**Product**
A self-driving transport base with a work deck and a six-axis collaborative arm.

**Who needs it**
Automation integrators who build machine-tending cells. They add their own gripper and trays. The robot drives between machines, finds each part itself and picks it. 100 a year.

**Arm**
- 12 kg at the tool flange
- Reaches 700 mm beyond the robot's foremost edge, tool pointing down, with the flange 500 to 1,400 mm above the floor
- Places a located part within 0.5 mm
- Holds its load if power fails
- Dust and splashes: IP54

**Base**
- Deck 650 to 800 mm above the floor, carrying 2,200 N
- 1.5 m/s; stops within 1 m, empty or loaded
- 3 hours per charge at an average 600 W, from a 48 V supply
- At most 800 mm wide, 1,050 mm long and 300 kg empty
- Turns on the spot in a 1,200 mm aisle
- Crosses ridges and dips of 8 mm
- Works among people: ISO 3691-4 and ISO/TS 15066

**Must fit**
- Grippers: flange ISO 9409-1-50-4-M6; M8 eight-pole socket, IEC 61076-2-104
- Charging dock: two contacts at the front, 158 mm left of the centre line, 30 mm apart, centred 191 mm above the floor

**Service**
- One person changes the battery with the robot on the floor
- Covers come off with the arm in place

**Maker**
A sheet-metal and machining shop with a small assembly bench. Large panels don't fit its deburring drum, and this volume can't carry press tools for them.

**Design reasoning**

**Where the arm stands, and how long it is**

The hardest reach is 700 mm ahead at 1,400 mm height with the tool down. The display's lower edge is the foremost point, 490 mm ahead of the middle. With the arm on the middle, the tool must get out to 1,190 mm. The last wrist link gives 132 mm of that, and the shoulder lies 653 mm below the wrist, so the two long links need √(1,058² + 653²) = 1,243 mm.

I move the arm 214 mm forward. The radius falls to 976 mm and the links to 1,067 mm. I make them 636 and 532 mm, 1,168 in all, so the arm isn't fully straight there. The deck behind the arm stays free, and its fixtures are 395 mm from the arm's axis.

**Torque at each joint**

In the outermost pose the flange is 1,357 mm from the shoulder axis. The load alone asks 12 × 9.81 × 1.357 = 160 N m. With the links I estimate 288 N m at the shoulder, 125 at the elbow and 26 at the wrist.

Three joint sizes cover six axes: two large, one medium, three small. They are rated at 280, 130 and 36 N m, with peaks of 459, 204 and 70. The shoulder's 280 N m at 120°/s is 586 W from a 750 W motor.

Planetary gears lose on play: 3 arc minutes is already 1.1 mm at 1,300 mm, against a target of 0.5. I use strain wave sets of 120:1 and 100:1, each with one crossed roller bearing that takes the tilting load.

All joints and links are hollow, so power, bus and camera cables run inside. Outside cables would snag, and would limit the turns.

**Holding the load without power**

A pawl drops into a three-spoked star on the rotor. The star sits in a slip clutch, so the arm's energy becomes heat and spares the teeth. On the large joint: 0.35 × 2 faces × 380 N × 16.3 mm × 120 = 520 N m. A plain friction brake would need a magnet that overcomes the whole clamping spring; here a solenoid of 22 × 12 × 15 mm only moves the pawl.

The price is a short drop. The rotor can turn almost 120° before a spoke meets the pawl, which is up to 1° at the shoulder, or 24 mm at the tool. The elbow can add 15 mm, and slip in the clutches more than doubles both. That can crush a hand: a buffer must let the drives ease the arm onto its pawls.

**Six wheels on an uneven floor, under a moving arm**

Two driven wheels amidships let the robot turn on the spot. Fixed rigidly between four castors, they would hang free over an 8 mm dip. Springs could press them down, but with a constant force: 28% of the empty weight becomes 14% with 224 kg on deck, and braking halves.

So each side has a rocker carrying one drive wheel and one rear castor, and a cross rocker carries both front castors. What the drive wheels bear then grows with the load. A rocker swings 3° each way, 17 mm over the 325 mm between wheel and castor.

Three pivots make a narrow stance, though. With the weight at the middle it resists 242 × 9.81 × 0.116 = 275 N m, less than the arm's 288. A hydraulic damper on each rocker therefore locks at standstill, before the arm gets power. Then the castors hold, at worst 157 mm from the centre line: 242 × 9.81 × 0.157 = 373 N m. Without the 12 kg load it is 354, so the arm controller caps the shoulder at 320 N m, not its 459 peak. A lopsided deck upsets this: 2,200 N over one fixture, 203 mm out, takes off 2,200 × 0.046 = 101 N m and leaves 272, less than the arm's 288. The clutch's 520 could still tip the robot: over the sides, reach and speed need limits too.

The side rockers are milled from 40 mm aluminium and swing on a 30 mm shaft. Laden, with the castor turned outward, it bends at the support's face by about 600 N × 74 mm from the wheel and 960 N × 49 mm from the castor: 91 N m, or 34 MPa.

**Chassis and cabinet**

The chassis is welded from laser-cut S235, 4 to 8 mm thick. Four 30 mm posts stand over the castor positions and carry the load plate. A frame of 40 × 3 mm square tube with diagonal braces carries the 15 mm aluminium deck. Load-bearing panels would save the frame, but then opening one would loosen the arm's footing.

Covers and panels are 1.5 mm steel, laser-cut, brushed, bent and powder coated. Brushing replaces the drum, which is too small. The waist between skirts and upper covers gives two safety scanners, at opposite corners, a view all round.

**Links and small parts**

The joint housings, upper arm and elbow bend are A356 sand castings with machined seats, since a branch, a bend or a hollow wider than its mouths can't simply be turned, and milling them from solid wastes most of the block. At its 102 mm waist, with a 4.5 mm wall, the upper arm sees about 10 MPa at 320 N m. The forearm is straight, so it is drawn tube.

Display housing, camera parts and rim corners are printed in nylon powder. The joint caps are moulded in PC-ABS. The elbow's cap, at 100 a year, is the weakest case for a mould.

**Supply and cables**

The battery is 48 V, 40 Ah: 1,920 Wh / 600 W = 3.2 h. It lies between the chassis walls and plugs into a drawer socket. The arm controller gives 31 A, about 1,490 W, while the six motors are rated at 2,480 W together. The axes share power and can't all work flat out.

A separate logic supply keeps encoders, camera and gripper alive in a safety stop. Motors, gear sets, bearings, dampers, castors, scanners and controllers are bought.

**Assembly and service**

The chassis comes first, then rockers, electrics, rim, cabinet and deck. Each joint is built as a cartridge and slid into its housing from the output side. Links join by radial screws under a rubber band. Cables are threaded last, plugged at every joint, and the caps closed.

For the battery, one person takes off the rear skirt and the rear cover, four screws each, and a gate with two, then slides out 21 kg.

**Check against the brief**

- 12 kg: met at the shoulder in the required zone, for a load centred near the flange: 976 mm out it needs at most 115 + 128 = 243 N m of its rated 280. The elbow needs up to 78 + 40 = 118 of 130, too close for estimated links, so these must be weighed and the sum redone before release. In the outermost pose the shoulder needs 288 N m against 280 rated, so it can't hold there continuously on its motor; the load or time allowed there is still to be set.
- Reach: met; 820 mm at 1,400 mm height, more at 500.
- 0.5 mm placing: to be tested.
- Hold without power: met by calculation with new linings, after the short drop. With worn, smooth linings the shoulder still holds an estimated 305 N m against 288, a thin margin. So the controller tests the brakes at every start, at 1.3 times gravity's greatest torque, 374 N m at the shoulder, with the arm drawn in, and an arm whose brake slips stays off. That torque stays between motor and brake, so the shoulder's cap doesn't apply to it.
- IP54: missed as drawn. The camera pod's bezel has an open 6 mm hole, and from there the cable way leads to the hand's board. It needs a sealed window or a plug; then the arm is to be tested.
- Deck: height met, 717 mm. The 2,200 N goes through the frame to the posts; to be proved by a load test.
- 1.5 m/s: missed. Loaded, stopping sets a limit of 1.2 m/s; empty, the robot keeps to it too, until a load sensor can release the full speed.
- Stop within 1 m: to be tested empty. Tyres with 28% of the weight and a friction of 0.65 give 1.8 m/s², so 0.63 m plus 0.3 m of reaction. Braking also shifts weight from the side rockers to the front castors, which can use up that margin. Missed loaded: with the load far back the front castors could lift when it brakes in reverse at about 1.5 m/s², so I set 1 m/s², which takes 1.4 m. From 1.2 m/s it takes 0.72 + 0.24 = 0.96 m, to be tested. The safety controller can't tell an empty deck from a loaded one, so it always holds the robot to that speed.
- 3 hours: met with a new battery, 3.2 h. At 80% capacity it is 2.6 h.
- Width and length: met, 693 and 948 mm over buttons, display and main switch.
- Turning: met, a circle of 1,060 mm with the arm drawn in over the deck.
- Mass: met on an estimate of 230 kg. It may come nearer 260, so the first robot gets weighed.
- 8 mm ridges and dips: missed from a standstill, else to be tested. The rockers' swing keeps all wheels down, but two front castors that meet a sharp ridge together need 65% of their load as push, more than the tyres give from a standstill. A robot that has stopped against one therefore backs off and takes a run at it: 0.5 m/s carries the energy to lift the whole robot 13 mm.
- ISO 3691-4 and ISO/TS 15066: missed until the arm has its buffer and its limits over the sides, then to be tested.
- Tool flange, gripper socket and dock contacts: met, as given: four M6 on a 50 mm circle, M8 with eight poles, and strips 158 mm left, 30 mm apart and 191 mm up.
- Battery and covers: met, with ten screws and 21 kg for the battery; the base's covers come off sideways, clear of cabinet and arm.

Next:

1. Before its release, work out three things that the model doesn't have: a buffer that feeds the drives and their logic until all pawls bear, the reach and speed over the sides at which neither arm nor clutch can tip the robot, even with the deck laden on one side, and a safe load sensor for the deck.
2. Ask the buyer: will 1.2 m/s do, at least loaded, and 2.6 h from an old battery? 3 h takes 47 Ah and about 25 kg. And may the robot take a run at a ridge that has stopped it? If not, it needs larger front castors.

design.py (build123d, millimetres) builds the pieces and their assembly, and ends with product, the parts list, where each made piece names the folder of its shop programs. Its other words: bodies: what moves as one, the first standing still; joins: how the copies of a body hold; joints: a tree, each at 0 in the pose drawn; stops: copies that meet at the end of a range; loops: pins that close a linkage; couples: gears, screws, belts and cables; rolls: how it runs on the floor; cables: drawn only; order: each copy with the way it comes from, and how far; show: about six seconds of the product at work; along: threaded on before the wire is fixed; carries: the load of its use; yearly: how many are made in a year; spec: the ratings, loads, sizes and flows of such a product; drives: what moves each axis; tools: tool points with their payload; tolerances: datums, sizes and fits that matter, by piece. Part 1 of 5:

FILE: design.py
"""Mobile manipulator: an autonomous transport base, a cabinet and a six-axis collaborative arm. The front faces -y."""

import math
from contextlib import contextmanager
from functools import cache
from types import SimpleNamespace as Sizes

from build123d import *


# Base: outside
# All powder-coated sheet and plate, here and in the cabinet, is brushed after the laser, which rounds its cut edges by 0.2 to 0.5; they are drawn square
HALF_W, HALF_L, CORNER = 345, 435, 42
SHEET, SEAM_X, SEAM_GAP = 1.5, 291, 0.8
SKIRT_Z, LEDGE_Z, UPPER_Z, COVER_TOP, SILL_Z, RIM_Z = 35, 153, 226.5, 334.5, 336, 377
WAIST_X, WAIST_Y, WAIST_TOP, COWL_Z = 285, 380, 223, 187
COWL_FRONT, COWL_SIDE = ((-172, -WAIST_Y), (-232, -431)), ((WAIST_X, 248), (341, 322))
RIM_TOE, RIM_BROW, RIM_LIP, RIM_END_X, RIM_END_Y = 15, 35, 52, 265, 371
HEM, HEM_SCREW, COVER_LIP, SILL, SILL_SCREW = 22, 13, 48, 72, 63  # flanges of covers and rim, and their screws, from the outside
SCANNER_X, SCANNER_Y, SCANNER_HALF, SCANNER_WELL = 281, 372, 46, 86
POCKET_W, POCKET_H, POCKET_Z, POCKET_FACE = 108, 29, 63, -428
CHARGE_X, CHARGE_Z, CHARGE_W, CHARGE_H, STRIP_PITCH, STRIP_SCREWS, STRIP_T = 158, 191, 124, 52, 30, 80, 4
CHARGE_T, STUD_D, STUD_COLLAR, LUG_T, LUG_REACH, LUG_BARREL = 34, 9, 4, 1.5, 14, 14  # the brass studs behind the strips, and their cable lugs
PANEL_Y, PANEL_Z, PANEL_W, PANEL_H, PANEL_DEPTH = -200, 261, 178, 50, 42
SIDE_STOP_Y, SIDE_STOP_Z, CUP_D, CUP_DEPTH = 256, 280, 76, 32
SCREEN_TILT, SCREEN_H, SCREEN_TOP, SCREEN_FOOT, SCREEN_Y, SCREEN_Z, SCREEN_BACK = 21, 128, 133, 107, -468, 326, -398
HUMP_W, HUMP_TOP, HUMP_TILT, HUMP_Y, HUMP_Z = 180, 414, 35, -425, 403
BEZEL, SPEAKER_WALL = 8, 2.55
BUTTON_HOLE, CAMERA_SCREWS = 22.3, 45  # 22 mm control stations to IEC 60947-5-1

# Base: chassis and running gear
FLOOR_Z, FLOOR_T, PLATE_T, SHELF_Z = SKIRT_Z + SHEET, 5, 4, UPPER_Z + SHEET
FLOOR_TOP, SHELF_TOP, RING_Z = FLOOR_Z + FLOOR_T, SHELF_Z + PLATE_T, SILL_Z - PLATE_T
BAY_X, BAY_Y, GUSSET_Y, REAR_GUSSET_Y, GUSSET_X = 95, 345, 215, 150, 278
CASTOR_X, CASTOR_Y, CASTOR_H, CASTOR_R, CASTOR_LEAD = 192, 325, 125, 50, 35
POST_D, POST_PILOT, POST_SHANK, POST_NECK, POST_THREAD, WELD_PLAY, LOAD_Z, LOAD_T = 30, 20, 26, 22, (10, 24), 0.5, 378, 10
POST_PLATE_Z, FRONT_PLATE_Z, STRIP_Z, REAR_GUSSET_X, THICK_PLATE, LUG = 188, 152, 178, 160, 8, (30, 28)  # what the rockers swing under; the screw lugs
LOAD_TOP = LOAD_Z + LOAD_T
WHEEL_X, WHEEL_R, WHEEL_W, HUB_R, TYRE_BAND, RIM_BOLTS = 252, 100, 50, 80, 3, 70
# On each side a rocker carries the drive wheel and the rear castor; a cross rocker carries the front castors. On these three pivots all six wheels follow the floor, and the drive wheels bear 28% of the weight.
# A damper on each rocker locks at standstill, so that the arm works on a rigid base that stands on all its castors.
ROCKER_X, ROCKER_T, PIVOT_Y, ROCK, DRIVE_PILOT, DRIVE_BOLTS, HUB_BOLTS = 200, 40, 200, 3, 70, 66, 22
NOSE, TOE_TOP, TOE, BROW, HEEL, TAIL_TOP, WINDOWS, WINDOW_D, PAD, PAD_SCREWS = 340, -4, 300, 250, 25, 66, (-60, -125), 56, (106, 86, 10), 50  # from the pivot
CROSS_W, CROSS_ROCK, CROSS_ENDS, CROSS_CROWN, CROSS_WAIST, CROSS_BELLY, CROSS_WALL_TOP, STUB_Y = 80, 2, (-256, 242), 115, 130, 30, 32, -180  # but for the stub axle's second wall, from its pivot
DAMPER_L, DAMPER_R, DAMPER_BODY, DAMPER_TRAVEL, EYE_R, EYE_W, EYE_PIN, EYE_LUG = 120, 14, 84, 17, 11, 12, 10, 22  # from eye to eye at mid travel
SIDE_DAMPER_Y, FRONT_DAMPER_X = -125, -246
PIVOT_D, BUSH_D, BUSH_L, BUSH_FLANGE, END_PLAY, SUPPORT_L, SUPPORT_BOLTS, COLLAR_L = 30, 34, 14, 2, 0.1, 30, 64, 15
SUPPORT_X = ROCKER_X - ROCKER_T / 2 - BUSH_FLANGE - END_PLAY - SUPPORT_L
COLLAR_X = ROCKER_X + ROCKER_T / 2 + BUSH_FLANGE + END_PLAY
CROSS_HALF = CROSS_W / 2 + BUSH_FLANGE + END_PLAY
BATTERY, BATTERY_PLAY, TRAY_Z, TRAY_T, STRAP_W, PLUG_H, PLUG_NOSE = (180, 500, 160), 0.5, 160, 2, 64, 40, (60, 20, 12)
BATTERY_Y = BAY_Y - BATTERY_PLAY - BATTERY[1] / 2
TRAY_X, TRAY_Y = (size / 2 + TRAY_T + 0.8 for size in BATTERY[:2])
BOARD_X, BOARD_W, BOARD_L, BOARD_T = 198, 140, 410, 6
BOARD_TOP = SHELF_TOP + BOARD_T

# Cabinet
CAB_W, CAB_L, CAB_Z, CAB_BREAK, CAB_TOP, DECK_Z, DECK_T = 307, 396, 389, 693.5, 714, 717, 15
EDGE_BREAK = 0.4  # the chamfer round the deck's top
CAB_SCREW_Z, STOP_Z, PLUG_Z = (478, 628), 634, 584
VENT_Y, VENT_Z, VENT_R, VENT_PITCH = -155, 557, 46, 6.5
REAR_X, REAR_Z = 228, (452, 595, 662)
FIXTURE_X, FIXTURE_Y, FIXTURE, FIXTURE_R, FIXTURE_NOTCH, FIXTURE_FOOT, FOOT_RIM = 203, 125, (106, 40, 22), 3, (-22, 10, 12), 3, 2.5  # notch: place, width, depth
STOP_BLOCK, STOP_BLOCK_R, STOP_BLOCK_PITCH, STOP_BLOCK_AT = (21, 26, 11), 5, 27, (-210, -10)
GROMMET_X, DECK_HOLE, PLUG_D = 172, 40, 28  # the plug of the arm's lead passes through the deck
TUBE, TUBE_WALL, SOLE_T, CROWN_T, BRACE_LEAN = 40, 3, 5, 8, 30  # inner frame
FRAME_Z0, FRAME_Z1 = LOAD_TOP + SOLE_T, DECK_Z - DECK_T - CROWN_T
CONTROLLER, CONTROLLER_Y, FAN_X, FAN_SCREWS, BRACKET_T = (400, 330, 220), 95, 272, 82.5, 4

ARM_Y, SHOULDER_H, UPPER_ARM, FOREARM, SIDE_STEP, HAND = -214, 165, 636, 532, 182, 135
LEAN, FOLD, PITCH, YAW, ROLL = 58.7, 128, 7, -19, -4
GAP, BAND_T, GASKET_T, GASKET_GAP = 0.5, 2, 2, 1.6
FIT, SLIP, GRIP, BALL_GRIP = 0.02, 0.045, 0.02, 0.005  # a side: play of pilots and of large spigots, interference of hubs and of bearings (k5, M7)
TRUE_FIT, STANDOFF, PCB_T = 0.01, 18, 1.6  # a side: play of the pilots that centre a gear set; the boards and their standoffs
PIN_OVER, REAMED_UNDER = 0.003, 0.02  # on the diameter: hardened pins (m6), and the holes that they are pressed into
PIN_ROOM = 0.06  # the drive pins' play in bearing ring and flexspline, on the diameter
PIN_POSITION, PILOT_POSITION = 0.02, 0.025  # the zones in which the pins' holes and the pilot lie on the output flange
READ_H, READ_GAP, ENCODER_T, ENCODER_SHIM, ENCODER_SET = 4, 0.3, 3, 0.5, 1  # read heads, their air gap, the rings, and what each ring's height is set by
PRELOAD_H, PRESSED = 2, 0.2  # the working height of the bearings' wave washer; how far a wave spring is drawn into each seat
SQUEEZE, STRETCH = 0.15, 1  # a side: rubber that is pressed into a bore, and the bands that are stretched over their seats
FOOT_R, FOOT_T, FOOT_BOLTS, GLAND_Z, GLAND_FLAT, FLAT_TOP = 96, 14, 86, 32, 70.5, 64
FOOT_DOWEL, DOWEL_SLOT = 6, 8  # the front dowel places the foot; the rear one only clocks it, in a slot of this length
ELBOW_REACH, FOREARM_R, FOREARM_BORE, UPPER_WALL = 79, 40, 32, 4.5
UPPER_ROWS = ((0, 71), (90, 61.5), (200, 53), (300, 51), (390, 52.5), (460, 55.5))  # along the tube, radius
POD_X, POD_W, POD_H, POD_BACK, POD_NOSE, POD_NECK = -77, 58, 50, -6, -112, -38
TOOL_PCD, TOOL_PILOT, PLATE_W, PLATE_STEP, PLATE_THICK = 50, 31.5, 76, 48, 10  # ISO 9409-1-50-4-M6


def joint_size(name, kit, **sizes):
    """One size of joint, along z from the output face. What follows from its sizes is worked out here."""
    j = Sizes(name=name, **kit, **sizes)
    j.body, j.collar_r, j.room = j.r + 1, j.r - BAND_T, j.r + 1 - j.wall
    j.seat_r, j.seat_z = j.ring + SLIP, j.ring_w + j.case_flange
    j.bulkhead_z = j.seat_z + j.bulkhead
    j.gear_z, j.pilot_z = j.ring_w + j.cup_l, j.ring_w + 4
    j.wave_z, j.front_z = j.gear_z - j.spline_w, j.gear_z + 6 + PRELOAD_H
    j.motor_z = j.front_z + j.ball[2]
    j.plate_z = j.motor_z + j.stator_l + 3
    j.rear_z, j.back_z = j.plate_z - 3, j.plate_z + j.ball[2] + 1.5
    j.hub_z, j.board_z = j.rear_z + j.ball[2], j.back_z + STANDOFF
    j.tube_end = j.board_z + PCB_T + READ_H + READ_GAP + ENCODER_T
    j.shaft_r, j.wall_r, j.boss_r = j.ball[0] / 2, (j.stator + j.barrel) / 2, j.body - j.boss_in
    j.seam_z, j.socket_r = j.hoop - j.collar + 1.15 * j.seam_m, j.board - 5.5
    return j


# Bearings, seals, brake, encoders, board outline and sockets come in two kits; the medium joint takes the large one's
# Springs: strip and force. Circlip: thickness and depth of its groove.
LARGE_KIT = dict(kit="Large", ball=(25, 37, 7), seal=32, preload=(0.45, 90), circlip=(1.5, 1), tube=(7, 8.5), tube_ball=(17, 23, 4), tube_seal=25, tail=11, hub=14, root=19, star=23, spoke=5, pawl=18,
                 encoder=17, head_r=14.5, posts=39, lead=32.5, lead_hole=8.5, board=43, board_bore=10.5, bus="Power socket", pitch=5, pin=2.4, socket=(8, 9), core=3.6)
SMALL_KIT = dict(kit="Small", ball=(17, 26, 5), seal=23, preload=(0.4, 70), circlip=(1.2, 0.6), tube=(4.8, 6), tube_ball=(12, 18, 4), tube_seal=20, tail=8, hub=11, root=14, star=17, spoke=4, pawl=16,
                 encoder=13.5, head_r=11.3, posts=22.5, lead=20, lead_hole=6.5, board=31, board_bore=7.5, bus="Bus socket", pitch=3.5, pin=1.6, socket=(7, 6), core=2.1)
# The gear seats are those of the standard cup sets of sizes 32, 25 and 17: circular splines of 110, 85 and 60, bolt circles of 100, 75 and 54.
LARGE = joint_size("Large", LARGE_KIT, r=73.5, tee=84, branch=100, top=94, seam=(33, 79), brim=(55, 85), crease=(-48, 48), swell=3, crown=71, collar=14, hoop=3.5,
                   wall=5, spigot=64, hollow=64, seam_m=4, seam_n=16, seam_screw=16, boss_in=9, ring=69, race=54, ring_bore=14, ring_w=18, ring_bolts=63, ring_m=5, ring_n=12, ring_screw=30,
                   case_flange=6, bulkhead=13, neck=57.5, barrel=56.5, cup=41, cup_l=42, cup_boss=26, spline=55, spline_w=17, spline_bolts=50, spline_m=5, spline_n=16, spline_screw=25,
                   web=11, hub_bolts=20, hub_pair=22.5, hub_m=8, hub_screw=40, hub_pins=22, hub_pin=(5, 40), cord=1.5, stator=50, stator_l=40, rotor=29, clutch=(0.7, 380), cable_way=63.5, motor_core=2.6,
                   ratio=120, rated=280, peak=459, speed=120, watts=750, gear=32, grams=(1500, 620, 190, 230, 1050, 330))
MEDIUM = joint_size("Medium", LARGE_KIT, r=57, tee=61, branch=76, top=89, seam=(42, 66), brim=(54, 72), crease=(-32, 49), swell=2.5, crown=56, collar=14, hoop=3.5,
                    wall=4.5, spigot=48, hollow=47.5, seam_m=4, seam_n=12, seam_screw=16, boss_in=8, ring=53.5, race=42, ring_bore=11, ring_w=15, ring_bolts=49, ring_m=4, ring_n=12, ring_screw=25,
                    case_flange=5, bulkhead=14, neck=44.5, barrel=43.5, cup=31.5, cup_l=34, cup_boss=20, spline=42.5, spline_w=13, spline_bolts=37.5, spline_m=4, spline_n=16, spline_screw=20,
                    web=8, hub_bolts=16, hub_pair=22.5, hub_m=6, hub_screw=30, hub_pins=17, hub_pin=(4, 30), cord=1.5, stator=38, stator_l=28, rotor=22, clutch=(0.55, 200), cable_way=49, motor_core=2.1,
                    ratio=100, rated=130, peak=204, speed=180, watts=530, gear=25, grams=(750, 260, 90, 110, 470, 130))
SMALL = joint_size("Small", SMALL_KIT, r=42, tee=65, branch=66.5, top=57, seam=(3, 47), brim=(16, 51), crease=(-42, 22), swell=2, crown=41.5, collar=10.5, hoop=2.5,
                   wall=4, spigot=36.5, hollow=33.5, seam_m=3, seam_n=16, seam_screw=8, boss_in=7, ring=38.5, race=29.5, ring_bore=7.5, ring_w=12, ring_bolts=35, ring_m=3, ring_n=8, ring_screw=20,
                   case_flange=4, bulkhead=11, neck=31.5, barrel=31, cup=21.5, cup_l=26.5, cup_boss=13.6, spline=30, spline_w=9, spline_bolts=27, spline_m=3, spline_n=16, spline_screw=16,
                   web=6, hub_bolts=10.5, hub_pair=20.5, hub_m=4, hub_screw=25, hub_pins=11.5, hub_pin=(3, 24), cord=1, stator=25, stator_l=21, rotor=15, clutch=(0.4, 90), cable_way=35, motor_core=1.3,
                   ratio=100, rated=36, peak=70, speed=180, watts=150, gear=17, grams=(300, 95, 35, 40, 170, 35))
CAP_ANGLES, POST_ANGLES, PLATE_ANGLES, PAWL_ANGLE, LEAD_ANGLE = (45, 135, 225, 315), (90, 210, 330), (110, 230, 350), 185, 270
O_RING_Z = 4
READ_ANGLE, SHAFT_SOCKET, BRANCH_SOCKET, BRAKE_SOCKET, CAP_WALL, CAP_SEAT = 90, 0, 42, 150, 2.5, 4.5
FINE_PITCH, FINE_PIN, FINE_SOCKET = 2, 0.8, (4.5, 6)  # the sockets of the brakes and of the tool's lead, and the bus sockets' three middle contacts
COUPLER_OUT, COUPLER_T, COUPLER_HALF = 12.5, 1, 7  # the coaxial couplers on their tabs
SHAFT_FLAT, TUBE_FLAT, SET_SCREW, KEY_SUNK, CASE_SPIGOT, PASSAGE = 0.6, 0.3, 5, 1.2, 2, 1.5  # passage: bored free round the cartridge
HUB_Z, LINING_Z, LINING_T, DISC_T, SHIM_T, SPRING_H, CLIP_T, CIRCLIP_BEVEL = -1, 0.5, 1, 2, 1, 3, 0.8, 15  # the brake's stack, from the end plate
STAR_Z = LINING_Z + LINING_T
SHIM_Z = STAR_Z + DISC_T + LINING_T
CLIP_Z, ENCODER_Z = SHIM_Z + SHIM_T + SPRING_H, STANDOFF - READ_H - READ_GAP - ENCODER_T
TUBE_BALL_Z = ENCODER_Z + ENCODER_T - LARGE.tube_ball[2]
PAWL_T, PAWL_PLAY, PAWL_TAIL, PAWL_SWING, PAWL_PIN, PAWL_SHANK, PAWL_SUNK = 4, 0.1, 15, 11, 5, 4, 6
SOLENOID, SOLENOID_X, SOLENOID_SEAT, PLUNGER_D = (22, 12, 15), -16, 13, 5  # from the pawl's pivot
PLUNGER_STROKE = 2 * PAWL_TAIL * math.sin(math.radians(PAWL_SWING / 2))
FOOT_H = SHOULDER_H - LARGE.tee - GAP
UPPER_TUBE = UPPER_ARM - LARGE.branch - MEDIUM.branch
FOREARM_TUBE = FOREARM - ELBOW_REACH - SMALL.branch
WRIST_STEP = SMALL.tee + GAP + SMALL.branch
ELBOW_DROP = LARGE.branch + LARGE.tee - MEDIUM.tee - (SIDE_STEP - WRIST_STEP)
END_L = HAND - SMALL.tee - GAP

# Metric threads: pitch, clearance hole, head of ISO 4762, head and its height of ISO 7380
PITCH_OF = {2: 0.4, 3: 0.5, 4: 0.7, 5: 0.8, 6: 1, 8: 1.25, 10: 1.5}
CLEAR = {2: 2.4, 3: 3.4, 4: 4.5, 5: 5.5, 6: 6.6, 8: 9, 10: 11}
CAP_HEAD = {2: 3.8, 3: 5.5, 4: 7, 5: 8.5, 6: 10, 8: 13, 10: 16}
BUTTON_HEAD = {4: (7.6, 2.2), 5: (9.5, 2.75), 6: (10.5, 3.3), 8: (14, 4.4)}
SINK = 0.3  # a countersunk head lies so far under the face
ON_BASE = (Align.CENTER, Align.CENTER, Align.MIN)
TO_X, TO_FRONT, FLIP, HALF_TURN = Rot(0, 90, 0), Rot(90, 0, 0), Rot(180, 0, 0), Rot(0, 0, 180)
TO_SIDE = Rot(0, 0, 90) * TO_FRONT


# Features

def half_section(*corners):
    """A sketch to revolve about z: corners (r, z), or (r, z, chamfer)."""
    points = []
    for before, corner, after in zip(corners[-1:] + corners, corners, corners[1:] + corners[:1]):
        here = Vector(corner[:2])
        points += [here + (Vector(other[:2]) - here).normalized() * corner[2] for other in (before, after)] if corner[2:] else [here]
    with BuildSketch(Plane.XZ) as sketch:
        Polygon(*points, align=None)
    return sketch.sketch


def turned(*corners):
    with BuildPart() as part:
        revolve(half_section(*corners), Axis.Z)
    return part.part


def ring(inner, outer, z0, z1, edge=0):
    return turned(*[(r, z, edge) if edge and r else (r, z) for r, z in ((inner, z0), (outer, z0), (outer, z1), (inner, z1))])


def plan(half_w, half_l, corner, z=0):
    """An outline with cut corners."""
    with BuildSketch(Plane.XY.offset(z)) as sketch:
        Rectangle(2 * half_w, 2 * half_l)
        chamfer(sketch.vertices(), corner)
    return sketch.sketch


def inset(by, half_w=HALF_W, half_l=HALF_L):
    """The sizes of a plan that lies so far inside the covers all round."""
    return half_w - by, half_l - by, CORNER - by * (2 - math.sqrt(2))


def block(x0, x1, y0, y1, z0, z1, radius=0):
    with BuildPart() as part:
        with BuildSketch(Plane.XY.offset(z0)), Locations(((x0 + x1) / 2, (y0 + y1) / 2)):
            RectangleRounded(x1 - x0, y1 - y0, radius) if radius else Rectangle(x1 - x0, y1 - y0)
        extrude(amount=z1 - z0)
    return part.part


def cut(tool, places=(Location(),)):
    add([place * tool for place in places], mode=Mode.SUBTRACT)


@cache
def hole(d, depth, above=1):
    return ring(0, d / 2, -depth, above)


@cache
def tapped(m, depth):
    """A blind thread, with the core hole and the drill's point below it."""
    core, drilled = (m - PITCH_OF[m]) / 2, depth + 2.5 * PITCH_OF[m]
    return turned((0, 0.5), (m / 2, 0.5), (m / 2, -depth), (core, -depth), (core, -drilled), (0, -drilled - 0.6 * core))


@cache
def sunk(m, depth):
    """The seat of an ISO 10642 head whose top is at z = 0."""
    head, shank = 1.12 * m, CLEAR[m] / 2
    return turned((0, 1), (head + 1, 1), (shank, shank - head), (shank, -depth), (0, -depth))


def below(seats, depth):
    return [seat * Pos(0, 0, -depth) for seat in seats]


def circle_of(radius, angles, z=0):
    angles = [(k + 0.5) * 360 / angles for k in range(angles)] if isinstance(angles, int) else angles
    return [Rot(0, 0, angle) * Pos(radius, 0, z) for angle in angles]


def grid(xs, ys, z=0):
    return [Pos(x, y, z) for x in xs for y in ys]


def both(value):
    return -value, value


def twice(places):
    """Places, and the same at the opposite side of the robot."""
    return [turn * place for turn in (Location(), HALF_TURN) for place in places]


def folded(thickness, outward, *walls):
    """Sheet metal. Each wall is a polygon on the outside face, drawn to sharp corners; outward is the first one's normal.
    Every further wall starts with the edge that it shares with an earlier one. The inside radius is one thickness, a relief as wide."""
    walls = [[Vector(p) for p in wall] for wall in walls]
    faces, normals, bends = [Face(Wire.make_polygon(wall)) for wall in walls], [Vector(outward).normalized()], []
    strip = lambda a, b, back, front: Face(Wire.make_polygon([a + back, b + back, b + front, a + front]))
    for k, (a, b, *rest) in enumerate(walls[1:], 1):
        along = (b - a).normalized()
        parent, edge = next((i, e) for i in range(k) for e in Wire.make_polygon(walls[i]).edges() if max(e.distance_to(a), e.distance_to(b)) < 1e-3)
        out = along.cross(normals[parent])
        out = -out if faces[parent].is_inside((a + b) / 2 + out * 0.5) else out
        on = (rest[0] - b - along * (rest[0] - b).dot(along)).normalized()
        angle, axis = out.get_angle(on), out.cross(on).normalized()
        normals.append(normals[parent].rotate(Axis((0, 0, 0), axis), angle))
        radius = thickness * (2 if on.dot(normals[parent]) < 0 else 1)
        setback = radius * math.tan(math.radians(angle / 2))
        ends = sorted((edge @ 0, edge @ 1), key=along.dot)
        reach = [far + way * setback if (far - near).length < 12 else near + way * thickness for near, far, way in zip((a, b), ends, (-along, along))]
        bends.append((parent, k, a, along, out, on, axis, angle, radius, setback, strip(*reach, -out * setback, out * 0.5), strip(a - along * 12, b + along * 12, -on * 0.5, on * setback)))
    for parent, k, *_, off_parent, off_child in bends:
        faces[parent], faces[k] = (max(faces[i].cut(off).faces(), key=lambda f: f.area) for i, off in ((parent, off_parent), (k, off_child)))
    solids = [Solid.extrude(face, -normal * thickness) for face, normal in zip(faces, normals)]
    for parent, k, a, along, out, on, axis, angle, radius, setback, *_ in bends:
        spans = [[(Vector(v) - a).dot(along) for v in faces[i].vertices() if abs((Vector(v) - a).dot(way) - setback) < 1e-3] for i, way in ((parent, -out), (k, on))]
        start, end = (a - out * setback + along * s for s in (max(map(min, spans)), min(map(max, spans))))
        centre = start + axis.cross(out) * radius
        solids.append(Solid.revolve(strip(start, end, Vector(), -normals[parent] * thickness), angle, Axis(centre, axis)))
    return solids[0].fuse(*solids[1:], tol=1e-4).clean()


def upright(a, b, z0, z1):
    """A wall that stands on the line a to b, starting with its edge at a."""
    return [(*a, z0), (*a, z1), (*b, z1), (*b, z0)]


def level(z, *points):
    return [(x, y, z) for x, y in points]


# Standard parts

@cache
def screw(kind, m, length):
    """Cap (ISO 4762), Button (ISO 7380) or Sunk (ISO 10642)."""
    if kind == "Cap":
        top, head = m, [(m / 2, 0), (CAP_HEAD[m] / 2, 0), (CAP_HEAD[m] / 2, m, m / 10)]
    elif kind == "Button":
        d, top = BUTTON_HEAD[m]
        head = [(m / 2, 0), (d / 2, 0), (d / 2, 0.15 * top), (0.4 * d, 0.6 * top), (0.24 * d, top)]
    else:
        top, head = 0, [(m / 2, -0.62 * m), (1.12 * m, 0)]
    with BuildPart() as part:
        revolve(half_section((0, -length), (m / 2, -length, m / 10), *head, (0, top)), Axis.Z)
        with BuildSketch(Plane.XY.offset(top)):
            RegularPolygon(m * (0.46 if kind == "Cap" else 0.35), 6)
        extrude(amount=-0.4 * m, mode=Mode.SUBTRACT)
    return part.part


def hexagon(across, bore, z0, z1):
    with BuildPart() as part:
        with BuildSketch(Plane.XY.offset(z0)):
            RegularPolygon(across / 2, 6, major_radius=False)
            if bore:
                Circle(bore / 2, mode=Mode.SUBTRACT)
        extrude(amount=z1 - z0)
    return part.part


def o_ring(bore, cord):
    with BuildPart() as part:
        Torus((bore + cord) / 2, cord / 2)
    return part.part


def make_standoff():
    with BuildPart() as part:
        add(hexagon(5.5, 0, 0, STANDOFF))
        add(ring(0, 1.5, -5, 0))
        cut(hole(3, 8), [Pos(0, 0, STANDOFF)])
    return part.part


def make_set_screw():
    with BuildPart() as part:
        revolve(half_section((0, -SET_SCREW), (1, -SET_SCREW, 0.25), (1, 0), (0, 0)), Axis.Z)
        cut(hexagon(0.9, 0, -1.5, 0))
    return part.part


def make_tapping_screw():
    """Pan head, 2.2 x 6.5."""
    with BuildPart() as part:
        revolve(half_section((0, -6.5), (0.2, -6.5), (1.1, -4.75), (1.1, 0), (2.1, 0), (2.1, 1.05), (1.4, 1.83), (0, 1.83)), Axis.Z)
        cut(block(-0.9, 0.9, -0.2, 0.2, 1.1, 2), circle_of(0, (0, 90)))
    return part.part


def dowel(d, length):
    return ring(0, d / 2, 0, length, d / 10)


def make_rivet_nut():
    # without the bulge that setting raises behind the wall
    return ring(3, 4.5, -14, 0)


def make_panel_nut():
    return hexagon(27, 22, 0, 5)


# Arm: the seam between two links. A collar ends at z = 0 and lies toward -z. The spigot in it is clocked by a pin in a slot, and held by radial screws under the band

def seam_seats(j):
    return [place * TO_X for place in circle_of(j.collar_r - SINK, j.seam_n, j.seam_z)]


def key_seat(j):
    """The inner end of the pin, which is as thick and as long as the seam's screws."""
    return Pos(j.collar_r - KEY_SUNK - j.seam_screw, 0, j.seam_z) * TO_X


def key_slot(j):
    half = j.seam_m / 2 + FIT
    return block(j.spigot - 2, j.collar_r + 2, -half, half, j.seam_z - half - 0.5, 1)


def socket_depth(j):
    return j.collar - GAP


def cut_socket(j, at):
    cut(turned((0, 1), (j.spigot + 0.4, 1), (j.spigot + 0.4, 0), (j.spigot, -0.4), (j.spigot, -socket_depth(j)), (0, -socket_depth(j))), [at])
    cut(sunk(j.seam_m, j.collar_r - j.spigot + 1), [at * seat for seat in seam_seats(j)])
    cut(key_slot(j), [at])


def spigot_threads(j, at=Location()):
    return [at * seat for seat in below(seam_seats(j), j.collar_r - SINK - j.spigot + SLIP)]


def cut_tube_spigot(j, at):
    """The threads and the pin's hole, through the wall of a tube."""
    cut(hole(j.seam_m, 12), spigot_threads(j, at) + [at * Pos(j.spigot, 0, j.seam_z) * TO_X])


def branch_of(j):
    return Pos(j.branch, 0, j.tee) * TO_X


def slope(j, heights, lift=0):
    """A plane across the housing through two heights, at its back and at its branch."""
    back, front = heights
    return Plane((0, 0, j.tee + (back + front) / 2), x_dir=(2 * j.body, 0, front - back), z_dir=(back - front, 0, 2 * j.body)).offset(lift)


def cap_seats(j, lift=0):
    """Where the cap screws meet the seam."""
    plane, places = slope(j, j.seam), circle_of(j.boss_r, CAP_ANGLES)
    return [Pos(0, 0, round(plane.origin.Z - p.position.X * plane.z_dir.X / plane.z_dir.Z, 1) + lift) * p for p in places]


def blend(j):
    """The branch, flaring from its collar into the barrel."""
    under, count = j.body - 0.3, 32
    flare = (min(j.tee - j.r - 1.5, 12), j.seam[1] - j.r - 1.5)
    rails = [[] for _ in range(5)]
    for k in range(count):
        c, s = math.cos(math.tau * (k + 0.25 * count) / count), math.sin(math.tau * (k + 0.25 * count) / count)
        wrap, rise = 1.04 * math.asin(j.r * c / under), (j.r + flare[s > 0]) * s / math.hypot(s, 0.55 * c)
        start = Vector(j.branch - j.collar, j.r * c, j.r * s)
        knee = Vector(math.sqrt(under**2 - start.Y**2), start.Y, start.Z)
        end = Vector(under * math.cos(wrap), under * math.sin(wrap), rise)
        for rail, t in zip(rails, (0, 0.25, 0.5, 0.75, 1)):
            rail.append(start * (1 - t) ** 2 + knee * 2 * t * (1 - t) + end * t * t)
    rails.append([Vector(-j.r / 2, p.Y / 2, p.Z) for p in rails[-1]])
    wires = [Wire([Edge.make_spline(rail, periodic=True, parameters=list(range(count + 1)))]) for rail in rails]
    faces = [Face(wires[0]), *Shell.make_loft(wires[:5]).faces(), *Shell.make_loft(wires[4:], ruled=True).faces(), Face(wires[5])]
    return Pos(0, 0, j.tee) * Solid(Shell(faces)).fix()


def housing_skin(j):
    """The barrel with its branch and its swelling back, longer than the housing at both ends."""
    stretch, top = 1 / slope(j, j.crease).z_dir.Z, j.tee + j.top + 40
    with BuildPart() as swell:
        for shift, lift, radius in ((0, 0, j.body - 1), (-j.swell, 4, j.body - 0.2), (-j.swell, top, j.body - 0.2)):
            with BuildSketch(slope(j, [height + lift for height in j.crease])), Locations((shift * stretch, 0)):
                Ellipse(radius * stretch, radius)
        loft(ruled=True)
    with BuildPart() as skin:
        add(ring(0, j.body, -10, top))
        add(blend(j))
        add(swell.part)
    return skin.part


def housing_room(j, stock=0, past=1):
    """The hollow of the housing; with stock, as it is cored."""
    seat, neck, top = j.seat_r - stock, j.neck + 0.5 - stock, j.tee + j.top + past
    ledge = [(j.hollow, -j.collar - 6), (j.spigot - 3, -j.collar - 3)] if j.hollow > j.spigot - 3 else []
    step = [(seat, j.seat_z - stock, 2), (neck, j.seat_z - stock, 1.5), (neck, j.bulkhead_z - 1)] if stock else [(seat, j.seat_z), (neck, j.seat_z)]
    with BuildPart() as branch:
        add(branch_of(j) * turned((0, -j.branch), (j.hollow, -j.branch), *ledge, (j.spigot - 3, past), (0, past)))
        cut(ring(0, j.body - 0.5, -1, j.bulkhead_z + 2))
    with BuildPart() as room:
        revolve(half_section((0, -past), (seat, -past), *step, (j.neck + 0.5, j.bulkhead_z), (j.room - 2, j.bulkhead_z + 1.5), (j.room, j.bulkhead_z + 4), (j.room, top), (0, top)), Axis.Z)
        for seat in cap_seats(j):
            cut(block(-4.5, j.boss_in + 6, -4.5, 4.5, -16, 14, 4), [seat])
        add(max(branch.part.solids(), key=lambda s: s.volume) - ring(0, j.room - 9, -1, top))
        add(branch_of(j) * ring(0, j.hollow - 15, -j.branch, 0) - ring(0, j.body, -1, j.bulkhead_z + 5))
    return room.part


def ring_seats(j, z):
    return circle_of(j.ring_bolts, j.ring_n, z)


def ring_thread(j):
    return j.ring_m + 0.5 + j.ring_screw - j.seat_z + 2 * PITCH_OF[j.ring_m]


def housing(j):
    with BuildPart() as part:
        add(housing_skin(j))
        split(bisect_by=Plane.XY, keep=Keep.TOP)
        split(bisect_by=slope(j, j.seam), keep=Keep.BOTTOM)
        add(branch_of(j) * ring(0, j.collar_r, -j.collar - 1, 0))
        cut(housing_room(j))
        if j is SMALL:
            cut(ring(0, j.barrel + PASSAGE, j.tee - 10, j.tee + j.top))
        cut(turned((0, -1), (j.seat_r + 0.5, -1), (j.seat_r + 0.5, 0), (j.seat_r - 0.5, 1), (0, 1)))
        cut_socket(j, branch_of(j))
        cut(tapped(j.ring_m, ring_thread(j)), [seat * FLIP for seat in ring_seats(j, j.seat_z)])
        cut(hole(6, 0, 8), cap_seats(j, -2))
        cut(tapped(3, 8), cap_seats(j, -2))
    return part.part


def drafted(x0, x1, half, radius, depth):
    """A boss or notch that narrows downward from z = 0."""
    with BuildPart() as part:
        with BuildSketch(), Locations(((x0 + x1) / 2, 0)):
            RectangleRounded(x1 - x0, 2 * half, radius)
        extrude(amount=depth, taper=0.7)
    return part.part


def brim(j, radius, lift):
    """The cap's rim, which follows the housing's swell."""
    low = j.tee + j.seam[0] - 10
    with BuildPart() as part:
        add(Pos(-j.swell / 2, 0, 0) * turned((0, low), (radius, low), (radius - 0.8, low + 80), (0, low + 80)))
        split(bisect_by=slope(j, j.brim, lift), keep=Keep.BOTTOM)
    return part.part


def cap(j):
    low, top = j.tee + j.seam[0] - 8, j.tee + j.top
    with BuildPart() as hollow:
        add(brim(j, j.body - 1.6, -CAP_WALL))
        cut(turned((0, -20), (4.2, -20), (4.7, 20), (0, 20)), cap_seats(j))
    with BuildPart() as room:
        revolve(half_section((0, low - 1), (j.body - CAP_WALL, low - 1), (j.crown - CAP_WALL, top - CAP_WALL), (0, top - CAP_WALL)), Axis.Z)
        cut(drafted(-4.9, 14, 5.5, 5, low - top - 1), circle_of(j.boss_r, CAP_ANGLES, top))
        fillet(room.edges().filter_by(GeomType.HYPERBOLA) + room.faces().sort_by(Axis.Z)[-1].edges(), CAP_WALL / 2)  # where bosses, wall and top meet inside
    with BuildPart() as part:
        revolve(half_section((0, low), (j.body + 0.3, low), (j.crown, top), (0, top)), Axis.Z)
        fillet(part.edges().sort_by(Axis.Z)[-1], 2.5)
        add(brim(j, j.body + j.swell / 2 + 0.7, 0))
        cut(room.part)
        cut(hollow.part)
        split(bisect_by=slope(j, j.seam, GASKET_GAP), keep=Keep.TOP)
        add([seat * turned((0, -2), (2.7, -2), (2.9, CAP_SEAT - 1), (0, CAP_SEAT - 1)) for seat in cap_seats(j)])  # feet that stop the screws at the gasket's squeeze
        cut(hole(CLEAR[3], 12), cap_seats(j, CAP_SEAT))
        cut(turned((0, 0), (3, 0), (3.7, 70), (0, 70)), cap_seats(j, CAP_SEAT))
        cut(drafted(0, 16, 2.9, 0.5, -8 if j is not SMALL else -6), circle_of(j.boss_r, CAP_ANGLES, top + 1))
    return part.part


def gasket(j):
    """Lies in the plane of the seam."""
    plane = slope(j, j.seam)
    stretch, spots = 1 / plane.z_dir.Z, [tuple(plane.to_local_coords(seat.position))[:2] for seat in cap_seats(j, GASKET_GAP / 2)]
    with BuildPart() as part:
        with BuildSketch() as outline:
            with Locations((-j.swell / 2 * stretch, 0)):
                Ellipse((j.body + 0.3) * stretch, j.body + 0.3)
            Ellipse((j.body - 3.8) * stretch, j.body - 3.8, mode=Mode.SUBTRACT)
            with Locations(*spots):
                Circle(j.boss_in - 2.2)
            fillet([v for v in outline.vertices() if abs(v.Y) > 1 and abs(math.hypot(v.X / stretch, v.Y) - j.body + 3.8) < 0.3], 1.5)
            with Locations(*spots):
                Circle(3.1, mode=Mode.SUBTRACT)
        extrude(amount=GASKET_T)
    return part.part


def band(j):
    return ring(j.collar_r - STRETCH, j.r, j.hoop - j.collar, 0)


def hoop(j):
    """Captive between the collar's shoulder and the band."""
    return ring(j.collar_r + SLIP, j.r, -j.collar, j.hoop - j.collar)


# Arm: the cartridge in each housing
# The gear sets are standard ones with the large-bore boss; the wave generators' hubs, the crossed roller bearings and the motors are bought to the arm maker's sizes.
# All are drawn without teeth, rollers and magnets

def spline_seats(j, z):
    return circle_of(j.spline_bolts, j.spline_n, z)


def hub_seats(j, z):
    """Eight screws, in pairs between the drive pins."""
    return circle_of(j.hub_bolts, [middle + side for middle in range(45, 360, 90) for side in both(j.hub_pair)], z)


def pin_seats(j, z):
    """Four hardened pins carry the joint's torque from the flexspline through the bearing's inner ring into the output flange, whatever the screws' friction gives.
    The pilot alone centres the three. The pins stand close to their places in the flange, and have enough room in ring and flexspline for any of these to go on."""
    return circle_of(j.hub_pins, range(0, 360, 90), z)


def drive_pin(j):
    return dowel(j.hub_pin[0] + PIN_OVER, j.hub_pin[1])


SOLENOID_SEATS = grid([SOLENOID_X + x for x in both(9)], [PAWL_TAIL - 4], SOLENOID_SEAT)


def pawl_at(j):
    """The pawl's pivot on the end plate, with y pointing outward. It lies on the line of the spoke's push, which so can't throw the pawl out."""
    return Rot(0, 0, PAWL_ANGLE - 90) * Pos(j.pawl, j.star - 1.5, j.back_z)


def motor_case(j):
    """Its spigot centres it in the output bearing. Carries the circular spline in front, then the lip seal, the front bearing, which slides against a wave washer, and the stator."""
    spigot, nose, ball, end = j.neck - TRUE_FIT, j.ring_w - CASE_SPIGOT, j.ball[1] / 2 + TRUE_FIT, j.plate_z + 3
    with BuildPart() as part:
        revolve(half_section((j.spline, nose, 0.3), (spigot, nose, 0.3), (spigot, j.ring_w), (j.ring, j.ring_w, 0.5), (j.ring, j.seat_z, 0.8), (j.neck, j.seat_z), (j.neck, j.gear_z + 3, 0.2), (j.barrel, j.gear_z + 3),
                             (j.barrel, end, 0.4), (j.stator, end, 0.4), (j.stator, j.motor_z + 1), (j.stator - 2, j.motor_z + 1), (j.stator - 2, j.motor_z), (ball, j.motor_z, 0.4), (ball, j.gear_z + 6),
                             (j.seal / 2 - 1, j.gear_z + 6), (j.seal / 2 - 1, j.gear_z + 5), (j.seal / 2, j.gear_z + 5), (j.seal / 2, j.gear_z + 1, 0.4), (j.cup + 1, j.gear_z + 1), (j.cup + 1, j.gear_z), (j.spline, j.gear_z)), Axis.Z)
        cut(hole(CLEAR[j.ring_m], j.case_flange + 0.01), [s * FLIP for s in ring_seats(j, j.ring_w)])
        cut(tapped(j.spline_m, j.spline_screw - j.spline_w + 2 * PITCH_OF[j.spline_m]), [s * FLIP for s in spline_seats(j, j.gear_z)])
        cut(tapped(3, 10), circle_of(j.wall_r, PLATE_ANGLES, end))
    return part.part


def lead_seats(j):
    return circle_of(j.lead, [LEAD_ANGLE], j.back_z)


def lead_bush(j):
    """Lines the end plate's hole for the motor's leads"""
    r, length = j.lead_hole / 2, j.back_z - j.plate_z
    return turned((r - 1, -length), (r + SQUEEZE, -length, 0.4), (r + SQUEEZE, 0), (r + 1, 0), (r + 1, 1), (r - 1, 1, 0.5))


def circlip_groove(j, inset=0):
    """The corners of the groove behind the rear bearing. Its far flank is bevelled, so that the circlip wedges the bearing against the lip."""
    (t, depth), r = j.circlip, j.ball[1] / 2 + TRUE_FIT
    return (r + depth - inset, j.hub_z), (r + depth - inset, j.hub_z + t - (depth - inset) * math.tan(math.radians(CIRCLIP_BEVEL))), (r, j.hub_z + t)


def end_plate(j, grooved=True):
    """Holds the rear bearing both ways. That bearing locates the rotor and takes the wave generator's thrust."""
    ball, pilot, lip_z, floor = j.ball[1] / 2 + TRUE_FIT, j.stator - FIT, j.rear_z - 1.5, j.back_z + HUB_Z - 0.5
    groove = [*circlip_groove(j)[::-1], (ball, j.hub_z)] * grooved
    with BuildPart() as part:
        revolve(half_section((ball - 1.5, lip_z), (ball + 2, lip_z, 0.4), (ball + 2, j.plate_z), (pilot, j.plate_z, 0.5), (pilot, j.plate_z + 3), (j.barrel, j.plate_z + 3), (j.barrel, j.back_z, 0.3),
                             (j.root + 0.3, j.back_z), (j.root + 0.3, floor), (ball, floor, 0.3), *groove, (ball, j.rear_z), (ball - 1.5, j.rear_z)), Axis.Z)
        cut(hole(CLEAR[3], 12), circle_of(j.wall_r, PLATE_ANGLES, j.back_z))
        cut(hole(3, 12), circle_of(j.posts, POST_ANGLES, j.back_z))
        cut(hole(2, 12), [pawl_at(j) * seat for seat in below(SOLENOID_SEATS, SOLENOID_SEAT)])
        cut(hole(PAWL_SHANK - REAMED_UNDER, 12), [pawl_at(j)])
        cut(hole(j.lead_hole, 12), lead_seats(j))
    return part.part


def circlip(j):
    # Drawn closed and without its eyes
    inner = j.ball[1] / 2 - 2
    return turned((inner, 0), *[(r, z - j.hub_z) for r, z in circlip_groove(j, 0.2)], (inner, j.circlip[0]))


def drive_flat(j):
    """What the flat takes off the shaft under the wave generator."""
    return block(j.shaft_r - 0.5 - SHAFT_FLAT, j.shaft_r + 1, -8, 8, j.wave_z, j.gear_z)


def rotor_shaft(j, stock=0):
    """With stock, as it is turned before the seal's track is hardened and the seats are ground."""
    r, bore, tail_z, end = j.shaft_r, j.tube[1] + 0.5, j.hub_z - 0.3, j.back_z + TUBE_BALL_Z - 0.5
    seat, journal, core, tail = r - 0.5 + GRIP + stock, r + BALL_GRIP + stock, r + 1.4, j.tail + GRIP + stock
    with BuildPart() as part:
        revolve(half_section((bore, j.wave_z), (seat, j.wave_z, 0.3), (seat, j.gear_z), (journal, j.gear_z, 0.2), (journal, j.motor_z), (core, j.motor_z), (core, j.motor_z + 2), (core + 1.5, j.motor_z + 2),
                             (core + 1.5, j.motor_z + 5), (core, j.motor_z + 5), (core, j.rear_z, 0.3), (journal, j.rear_z), (journal, tail_z, 0.2), (tail, tail_z), (tail, end, 0.3), (bore, end)), Axis.Z)
        cut(drive_flat(j))
    return part.part


# The brake is a star wheel in a slip clutch. At full speed a gap between two spokes lasts 5 ms or more, and the pawl falls in.
# The star then slips between two linings, which turns the arm's energy into heat and spares pawl and gear: at a friction of 0.35, at 520, 230 and 77 N m at the joint.
# The wave spring is squeezed by 3 mm. With a friction of 0.25 and a stack 0.5 mm thin by tolerance and wear, the joints still hold 305, 135 and 45 N m, against 288, 125 and 26 of gravity.
# The pieces are drawn from the back of the end plate.

def hub_flats(j):
    """What is milled off the hub to drive the shim."""
    return [turn * block(-j.hub, j.hub, j.hub - 1, j.hub + 1, STAR_Z + DISC_T, ENCODER_Z) for turn in (Location(), HALF_TURN)]


def brake_hub(j):
    """Pressed on the rotor shaft, up to the rear bearing's inner ring. Carries the clutch and the rotor's encoder outside, and the hollow shaft's bearing inside."""
    flange, groove, seat, ball, nose = j.root - 0.5, j.hub - 0.45, encoder_seat(j) - FIT, j.tube_ball[1] / 2 - BALL_GRIP, j.shaft_r + 1
    start, shoulder, end = j.hub_z - j.back_z, ENCODER_Z - ENCODER_SHIM, ENCODER_Z + ENCODER_T
    with BuildPart() as part:
        revolve(half_section((j.tail, start, 0.15), (nose, start), (nose, HUB_Z), (flange, HUB_Z), (flange, LINING_Z), (j.hub, LINING_Z), (j.hub, CLIP_Z - 0.2), (groove, CLIP_Z - 0.2), (groove, CLIP_Z + CLIP_T),
                             (j.hub, CLIP_Z + CLIP_T), (j.hub, shoulder, 0.2), (seat, shoulder), (seat, end, 0.2), (ball, end, 0.2), (ball, TUBE_BALL_Z), (j.tail, TUBE_BALL_Z)), Axis.Z)
        add(hub_flats(j), mode=Mode.SUBTRACT)
    return part.part


def brake_disc(j):
    """Three spokes, whose square flanks can't push the pawl out."""
    with BuildPart() as part:
        with BuildSketch(Plane.XY.offset(STAR_Z)) as outline:
            with PolarLocations(j.star / 2, 3):
                Rectangle(j.star + 2, j.spoke)
            Circle(j.star, mode=Mode.INTERSECT)
            Circle(j.root)
            fillet([v for v in outline.vertices() if abs(math.hypot(v.X, v.Y) - j.root) < 0.01 and abs(v.Y) > 1], 0.6)
            Circle(j.hub + 0.2, mode=Mode.SUBTRACT)
        extrude(amount=DISC_T)
    return part.part


def brake_lining(j):
    return ring(j.hub + 0.1, j.root - 0.5, 0, LINING_T)


def brake_shim(j):
    """Presses on the second lining. Its flats turn it with the hub, so that nothing slips under the spring."""
    with BuildPart() as part:
        with BuildSketch(Plane.XY.offset(SHIM_Z)):
            Circle(j.root - 0.5)
            with BuildSketch(mode=Mode.SUBTRACT):
                Circle(j.hub + 0.1)
                Rectangle(2 * j.root, 2 * (j.hub - 0.9), mode=Mode.INTERSECT)
        extrude(amount=SHIM_T)
    return part.part

def wave_spring(inner, outer, t, height, turns, crests):
    """Flat wire coiled on edge, crest to crest, between seats at z = 0 and at its working height. crests: those up and those down, in one turn."""
    rise = (height + 2 * PRESSED) / turns
    tips = [t / 2 - PRESSED + k // crests * rise + k % 2 * (rise - t - 0.04) for k in range(turns * crests)]
    heights = [a + (b - a) * (1 - math.cos(math.pi * k / 6)) / 2 for a, b in zip(tips, tips[1:]) for k in range(6)] + tips[-1:]
    with BuildPart() as part:
        for k, z in enumerate(heights):
            with BuildSketch(Plane.XZ.rotated((0, 0, 60 * k / crests))), Locations(((inner + outer) / 2, z)):
                Rectangle(outer - inner, t)
        loft()
    return part.part


def brake_spring(j):
    return wave_spring(j.hub + 0.25, j.root - 0.6, j.clutch[0], SPRING_H, 3, 7)


def brake_clip(j):
    # A spiral retaining ring, drawn closed
    return ring(j.hub - 0.45, j.hub + 2.4, CLIP_Z, CLIP_Z + CLIP_T)


def brake_pawl(j):
    """Drawn about its pivot, fallen in: its nose stands 2.5 deep among the spokes."""
    tail = (-PLUNGER_STROKE / 2, PAWL_TAIL * math.cos(math.radians(PAWL_SWING / 2)))
    with BuildPart() as part:
        with BuildSketch() as outline:
            Polygon((-j.pawl - 2, -1), (2 - j.pawl, -1), (2 - j.pawl, 2), (-7, 1), (0, -1), (0, 6), (2 - j.pawl, 5.4), (-j.pawl - 2, 4), align=None)
            Circle(4.2)
            SlotCenterPoint((tail[0] / 2, tail[1] / 2), tail, 5.4)
            fillet([v for v in outline.vertices() if 1 < math.hypot(v.X, v.Y) < 7 or math.dist((v.X, v.Y), (2 - j.pawl, 2)) < 0.01], 0.6)
            Circle(PAWL_PIN / 2, mode=Mode.SUBTRACT)
            with Locations(tail):
                Circle(1.1, mode=Mode.SUBTRACT)
        extrude(amount=PAWL_T)
    return part.part


def make_pawl_pin(stock=0):
    """With stock, as it is before hardening and grinding."""
    shank, journal, head = (PAWL_SHANK + PIN_OVER) / 2 + stock, PAWL_PIN / 2 - 0.03 + stock, PAWL_T + 2 * PAWL_PLAY
    return turned((0, -PAWL_SUNK), (shank, -PAWL_SUNK, 0.3 + stock), (shank, 0), (journal, 0), (journal, head), (3.75, head), (3.75, head + 1.2, 0.3), (0, head + 1.2))


def output_flange(j):
    """One pilot centres the output bearing's inner ring and the flexspline."""
    rim, face, pilot, bore = j.spigot - SLIP, -j.collar, j.ring_bore - TRUE_FIT, j.tube[1] - 0.5
    thread = j.seam_screw - (j.collar_r - SINK - j.spigot) + 2 * PITCH_OF[j.seam_m]
    recess, floor, half = rim - thread - 2.5 * PITCH_OF[j.seam_m] - 2.5, j.ring_bore - 0.75 * j.cord, 0.7 * j.cord
    with BuildPart() as part:
        revolve(half_section((bore, -j.web, 0.5), (recess, -j.web), (recess, face), (rim, face, 0.6), (rim, -GAP, 0.3), (j.race - 1, -GAP), (j.race - 1, 0), (pilot, 0), (pilot, O_RING_Z - half), (floor, O_RING_Z - half),
                             (floor, O_RING_Z + half), (pilot, O_RING_Z + half), (pilot, j.pilot_z, 0.5), (bore, j.pilot_z, 0.15)), Axis.Z)
        cut(hole(CLEAR[j.hub_m], j.web + 1), hub_seats(j, 0))
        cut(hole(j.hub_pin[0] - REAMED_UNDER, j.web + 1), pin_seats(j, 0))
        cut(tapped(j.seam_m, thread), spigot_threads(j, Pos(0, 0, -GAP)))
        cut(turned((0, -1 - 0.3 * j.seam_m), (j.seam_m / 2, -1), (j.seam_m / 2, j.seam_screw), (0, j.seam_screw)), [Pos(0, 0, -GAP) * key_seat(j)])
    return part.part


def pilot_o_ring(j):
    """Bore and cord."""
    return 2 * (j.ring_bore - j.cord) + 0.5, j.cord


def encoder_bore(j):
    return j.tube_ball[0] / 2 - 0.3


def tube_flat(j):
    """What the flat takes off the hollow shaft under the encoder's set screw."""
    return block(-j.tube[1] - 1, TUBE_FLAT - encoder_bore(j), -4, 4, j.tube_end - ENCODER_T - ENCODER_SET, j.tube_end)


def tube_outside(j, stock=0):
    """The hollow shaft's ground outside: its seat in the flange, the track of seal and bearing with its lead-in, and the encoder's seat."""
    seat, track, end, ring_z = j.tube[1] - 0.5 - FIT + stock, j.tube[1] - BALL_GRIP + stock, encoder_bore(j) + stock, j.tube_end - ENCODER_T - ENCODER_SET
    return (seat, -j.web, 0.2 + stock), (seat, j.pilot_z), (track, j.pilot_z), (track, ring_z - 1), (end, ring_z), (end, j.tube_end, 0.2 + stock)


def hollow_shaft(j, stock=0):
    """Bonded in the output flange up to its shoulder, and borne in the brake hub. Guards the cables, and carries the output encoder's ring behind the board.
    Hardened for the seal's lip and ground all along; with stock."""
    with BuildPart() as part:
        revolve(half_section((j.tube[0], -j.web, 0.2), *tube_outside(j, stock), (j.tube[0], j.tube_end, 0.2)), Axis.Z)
        cut(tube_flat(j))
    return part.part


def cable_bush(j):
    """Keeps the cable off the rim of the hollow shaft, which ends at z = 0."""
    bore = j.tube[0]
    return turned((bore - 0.8, -5), (bore + SQUEEZE, -5, 0.4), (bore + SQUEEZE, 0), (bore + 0.6, 0), (bore + 0.6, 1.5), (bore - 0.8, 1.5, 0.8))


def socket_at(j, angle, z=0):
    return Rot(0, 0, angle) * Pos(j.socket_r, 0, z)


def contacts(count, pitch):
    return [((count - 1) / 2 - k) * pitch for k in range(count)]


def pin_row(count, pitch, pin):
    return [(along, pin) for along in contacts(count, pitch)]


def bus_row(j):
    """Place and pin of each contact of a bus socket: the motors' plus, the logic's plus, the bus's pair, and minus."""
    plus, minus = pin_row(2, 3 * j.pitch, j.pin)
    return [plus, *pin_row(3, FINE_PITCH, FINE_PIN), minus]


def cut_row(at, row):
    add([at * Pos(0, along, PCB_T) * hole(pin, PCB_T) for along, pin in row], mode=Mode.SUBTRACT)


def round_board(j):
    rows = {SHAFT_SOCKET: bus_row(j), BRANCH_SOCKET: bus_row(j), LEAD_ANGLE: pin_row(3, j.pitch, j.pin), BRAKE_SOCKET: pin_row(2, FINE_PITCH, FINE_PIN)}
    with BuildPart() as part:
        add(ring(j.board_bore, j.board, 0, PCB_T))
        cut(hole(3.2, PCB_T), circle_of(j.posts, POST_ANGLES, PCB_T))
        for angle, row in rows.items():
            cut_row(socket_at(j, angle), row)
    return part.part


def coupler_at(j):
    """Under the board's last screw; the coupler stands beside the rim."""
    return Pos(circle_of(j.posts, POST_ANGLES, j.board_z + PCB_T)[-1].position)


def make_coax_coupler():
    """With both its plugs."""
    with BuildPart() as part:
        with BuildSketch(), Locations((COUPLER_OUT / 2, 0)):
            SlotCenterToCenter(COUPLER_OUT, 5.6)
        extrude(amount=COUPLER_T)
        add(Pos(COUPLER_OUT, 0, 0) * ring(0, 2, -COUPLER_HALF, COUPLER_HALF, 0.4))
        cut(hole(3.2, 1, COUPLER_T))
    return part.part


def roller_outer(j):
    with BuildPart() as part:
        add(ring(j.race + 0.1, j.ring, 0, j.ring_w, 0.3))
        cut(hole(2 * j.neck, CASE_SPIGOT + 0.3), [Pos(0, 0, j.ring_w)])
        cut(hole(CLEAR[j.ring_m], j.ring_w), ring_seats(j, j.ring_w))
        cut(hole(CAP_HEAD[j.ring_m] + 0.4, j.ring_m + 0.5), [s * FLIP for s in ring_seats(j, 0)])
    return part.part


def roller_inner(j):
    with BuildPart() as part:
        add(ring(j.ring_bore, j.race + 0.05, 0, j.ring_w, 0.4))
        cut(hole(CLEAR[j.hub_m], j.ring_w), hub_seats(j, j.ring_w))
        cut(hole(j.hub_pin[0] + PIN_ROOM, j.ring_w), pin_seats(j, j.ring_w))
    return part.part


def boss_end(j):
    return j.hub_screw - j.web + 1


def flexspline(j):
    with BuildPart() as part:
        revolve(half_section((j.ring_bore, j.ring_w, 0.4), (j.cup_boss, j.ring_w), (j.cup_boss, j.ring_w + 1), (j.cup, j.ring_w + 1, 0.6), (j.cup, j.gear_z), (j.cup - 0.8, j.gear_z), (j.cup - 0.8, j.ring_w + 2),
                             (j.cup_boss, j.ring_w + 2), (j.cup_boss, boss_end(j)), (j.ring_bore, boss_end(j))), Axis.Z)
        cut(hole(j.hub_m, boss_end(j)), hub_seats(j, boss_end(j)))
        cut(hole(j.hub_pin[0] + PIN_ROOM, boss_end(j)), pin_seats(j, boss_end(j)))
    return part.part


def circular_spline(j):
    with BuildPart() as part:
        add(ring(j.cup + 0.05, j.spline - TRUE_FIT, j.wave_z, j.gear_z, 0.5))
        cut(hole(CLEAR[j.spline_m], j.spline_w), spline_seats(j, j.gear_z))
    return part.part


def wave_generator(j):
    """The nose of its hub takes the seal that runs on the hollow shaft."""
    nose, hub, race, seal = j.wave_z - 4.5, j.shaft_r + 4, j.cup - 0.85, j.tube_seal / 2
    with BuildPart() as part:
        revolve(half_section((0, j.wave_z - 0.5), (seal, j.wave_z - 0.5), (seal, nose, 0.4), (hub, nose), (hub, j.wave_z + 4), (0.75 * race, j.wave_z + 4), (0.75 * race, j.wave_z + 2),
                             (race, j.wave_z + 2, 0.4), (race, j.gear_z), (0, j.gear_z)), Axis.Z)
        cut(ring(0, j.shaft_r - 0.5, nose, j.gear_z) - Pos(FIT, 0, 0) * drive_flat(j))
    return part.part


def stator(j):
    """Twelve wound teeth in a laminated ring."""
    z0, z1, outer, bore = j.motor_z + 1, j.motor_z + j.stator_l + 1, j.stator - FIT, j.rotor + 0.5
    with BuildPart() as part:
        revolve(half_section((outer - 3, z0), (outer, z0, 0.5), (outer, z1 - 4), (bore, z1 - 4), (bore, z0 + 4), (outer - 3, z0 + 4)), Axis.Z)
        for z in (z0, z1 - 4):
            with Locations(*circle_of(0, 12)):
                add(block(bore + 1, outer - 4, -0.22 * bore, 0.22 * bore, z, z + 4, 1.5))
    return part.part


def rotor(j):
    return ring(j.shaft_r + 1.4 + FIT, j.rotor, j.motor_z + 5, j.motor_z + j.stator_l - 3)


def ball_ring(ball, outer):
    # The row of balls is drawn as a ridge on the inner ring
    bore, outside, width = ball
    split_r, play = round(bore / 2 + (outside - bore) * 0.16, 1) - 0.3, 0.04 * outer
    race = [(split_r + play + rise, width / 2 + along * (1.2 + play)) for rise, along in ((0, -1), (0.5, -1), (0.5, 1), (0, 1))]
    back = [(outside / 2, width, 0.3), (outside / 2, 0, 0.3)] if outer else [(bore / 2, width), (bore / 2, 0)]
    return turned((split_r + play, 0), *race, (split_r + play, width), *back)


def preload_spring(j):
    """A soft wave washer behind the front bearing's outer ring: 2% of the bearing's rating, and 1.5 mm of travel for the lengths' scatter."""
    return wave_spring(j.seal / 2 - 0.8, j.ball[1] / 2 - 0.2, j.preload[0], PRELOAD_H, 1, 6)


def lip_seal(shaft, bore):
    """Its open side, at z = 0, faces the grease."""
    r, outer = shaft / 2, bore / 2 + SQUEEZE
    return turned((r, 0.8), (r + 0.8, 0.4), (r + 1.2, 3), (outer - 0.9, 3), (outer - 0.9, 0), (outer, 0), (outer, 4), (r + 0.6, 4))


def encoder_seat(j):
    return j.encoder - (3.5 if j is SMALL else 4)


def rotor_encoder(j):
    return ring(encoder_seat(j), j.encoder, ENCODER_Z, ENCODER_Z + ENCODER_T)


def encoder_shim(j):
    """Picked to suit, with a depth gauge from the standoffs' tops, so that the ring lies 0.3 under its read head."""
    return ring(encoder_seat(j), j.encoder - 1, ENCODER_Z - ENCODER_SHIM, ENCODER_Z)


def encoder_screw(j):
    return Pos(TUBE_FLAT - encoder_bore(j) - SET_SCREW, 0, -ENCODER_T / 2) * Rot(0, -90, 0)


def output_encoder(j):
    """At the hollow shaft's end, z = 0. It slides down onto a feeler gauge of 0.3 on its read head, and is locked there by a set screw on a flat."""
    with BuildPart() as part:
        add(ring(encoder_bore(j) + TRUE_FIT, j.encoder, -ENCODER_T, 0))
        cut(hole(2, SET_SCREW + 1, 10), [encoder_screw(j)])
    return part.part


def make_read_head():
    return block(-2.5, 2.5, -4, 4, 0, READ_H, 0.8)


PLUNGER_AT = Pos(SOLENOID_X, PAWL_TAIL, SOLENOID[2] / 2) * TO_X


def make_brake_solenoid():
    """48 V for 0.1 s pushes the plunger out with 2.5 N and more, and a sixth of that voltage holds it. Without current its spring of 1.2 to 1.8 N throws the pawl in within 4.5 ms."""
    l, w, h = SOLENOID
    with BuildPart() as part:
        add(block(SOLENOID_X - l / 2, SOLENOID_X + l / 2, PAWL_TAIL - w / 2, PAWL_TAIL + w / 2, 0, h))
        cut(turned((0, -6 - PLUNGER_STROKE), (PLUNGER_D / 2 + 0.05, -6 - PLUNGER_STROKE), (PLUNGER_D / 2 + 0.05, 4), (1.55, 4), (1.55, l), (0, l)), [PLUNGER_AT])
        cut(hole(CLEAR[2], h), SOLENOID_SEATS)
        cut(hole(4.4, 0, h), SOLENOID_SEATS)
    return part.part


def make_brake_plunger():
    """Drawn with current on. Its cross pin stands in the pawl's tail."""
    with BuildPart() as part:
        add(PLUNGER_AT * turned((0, -6), (PLUNGER_D / 2, -6), (PLUNGER_D / 2, 4), (1.5, 4), (1.5, PLUNGER_STROKE / 2 + 2 - SOLENOID_X), (0, PLUNGER_STROKE / 2 + 2 - SOLENOID_X)))
        add(Pos(PLUNGER_STROKE / 2, PAWL_TAIL, 0) * ring(0, 1, 1, SOLENOID[2] / 2 + 2))
    return part.part


def socket(count, pitch, size):
    """A keyed socket with its plug; the cores leave upward."""
    (width, height), half = size, count * pitch / 2 + (pitch == FINE_PITCH)
    with BuildPart() as part:
        add(block(-width / 2, width / 2, -half, half, 0, height, 0.8))
        add(block(-width / 2 - 0.8, 0, -1.5, 1.5, 1, height))
    return part.part
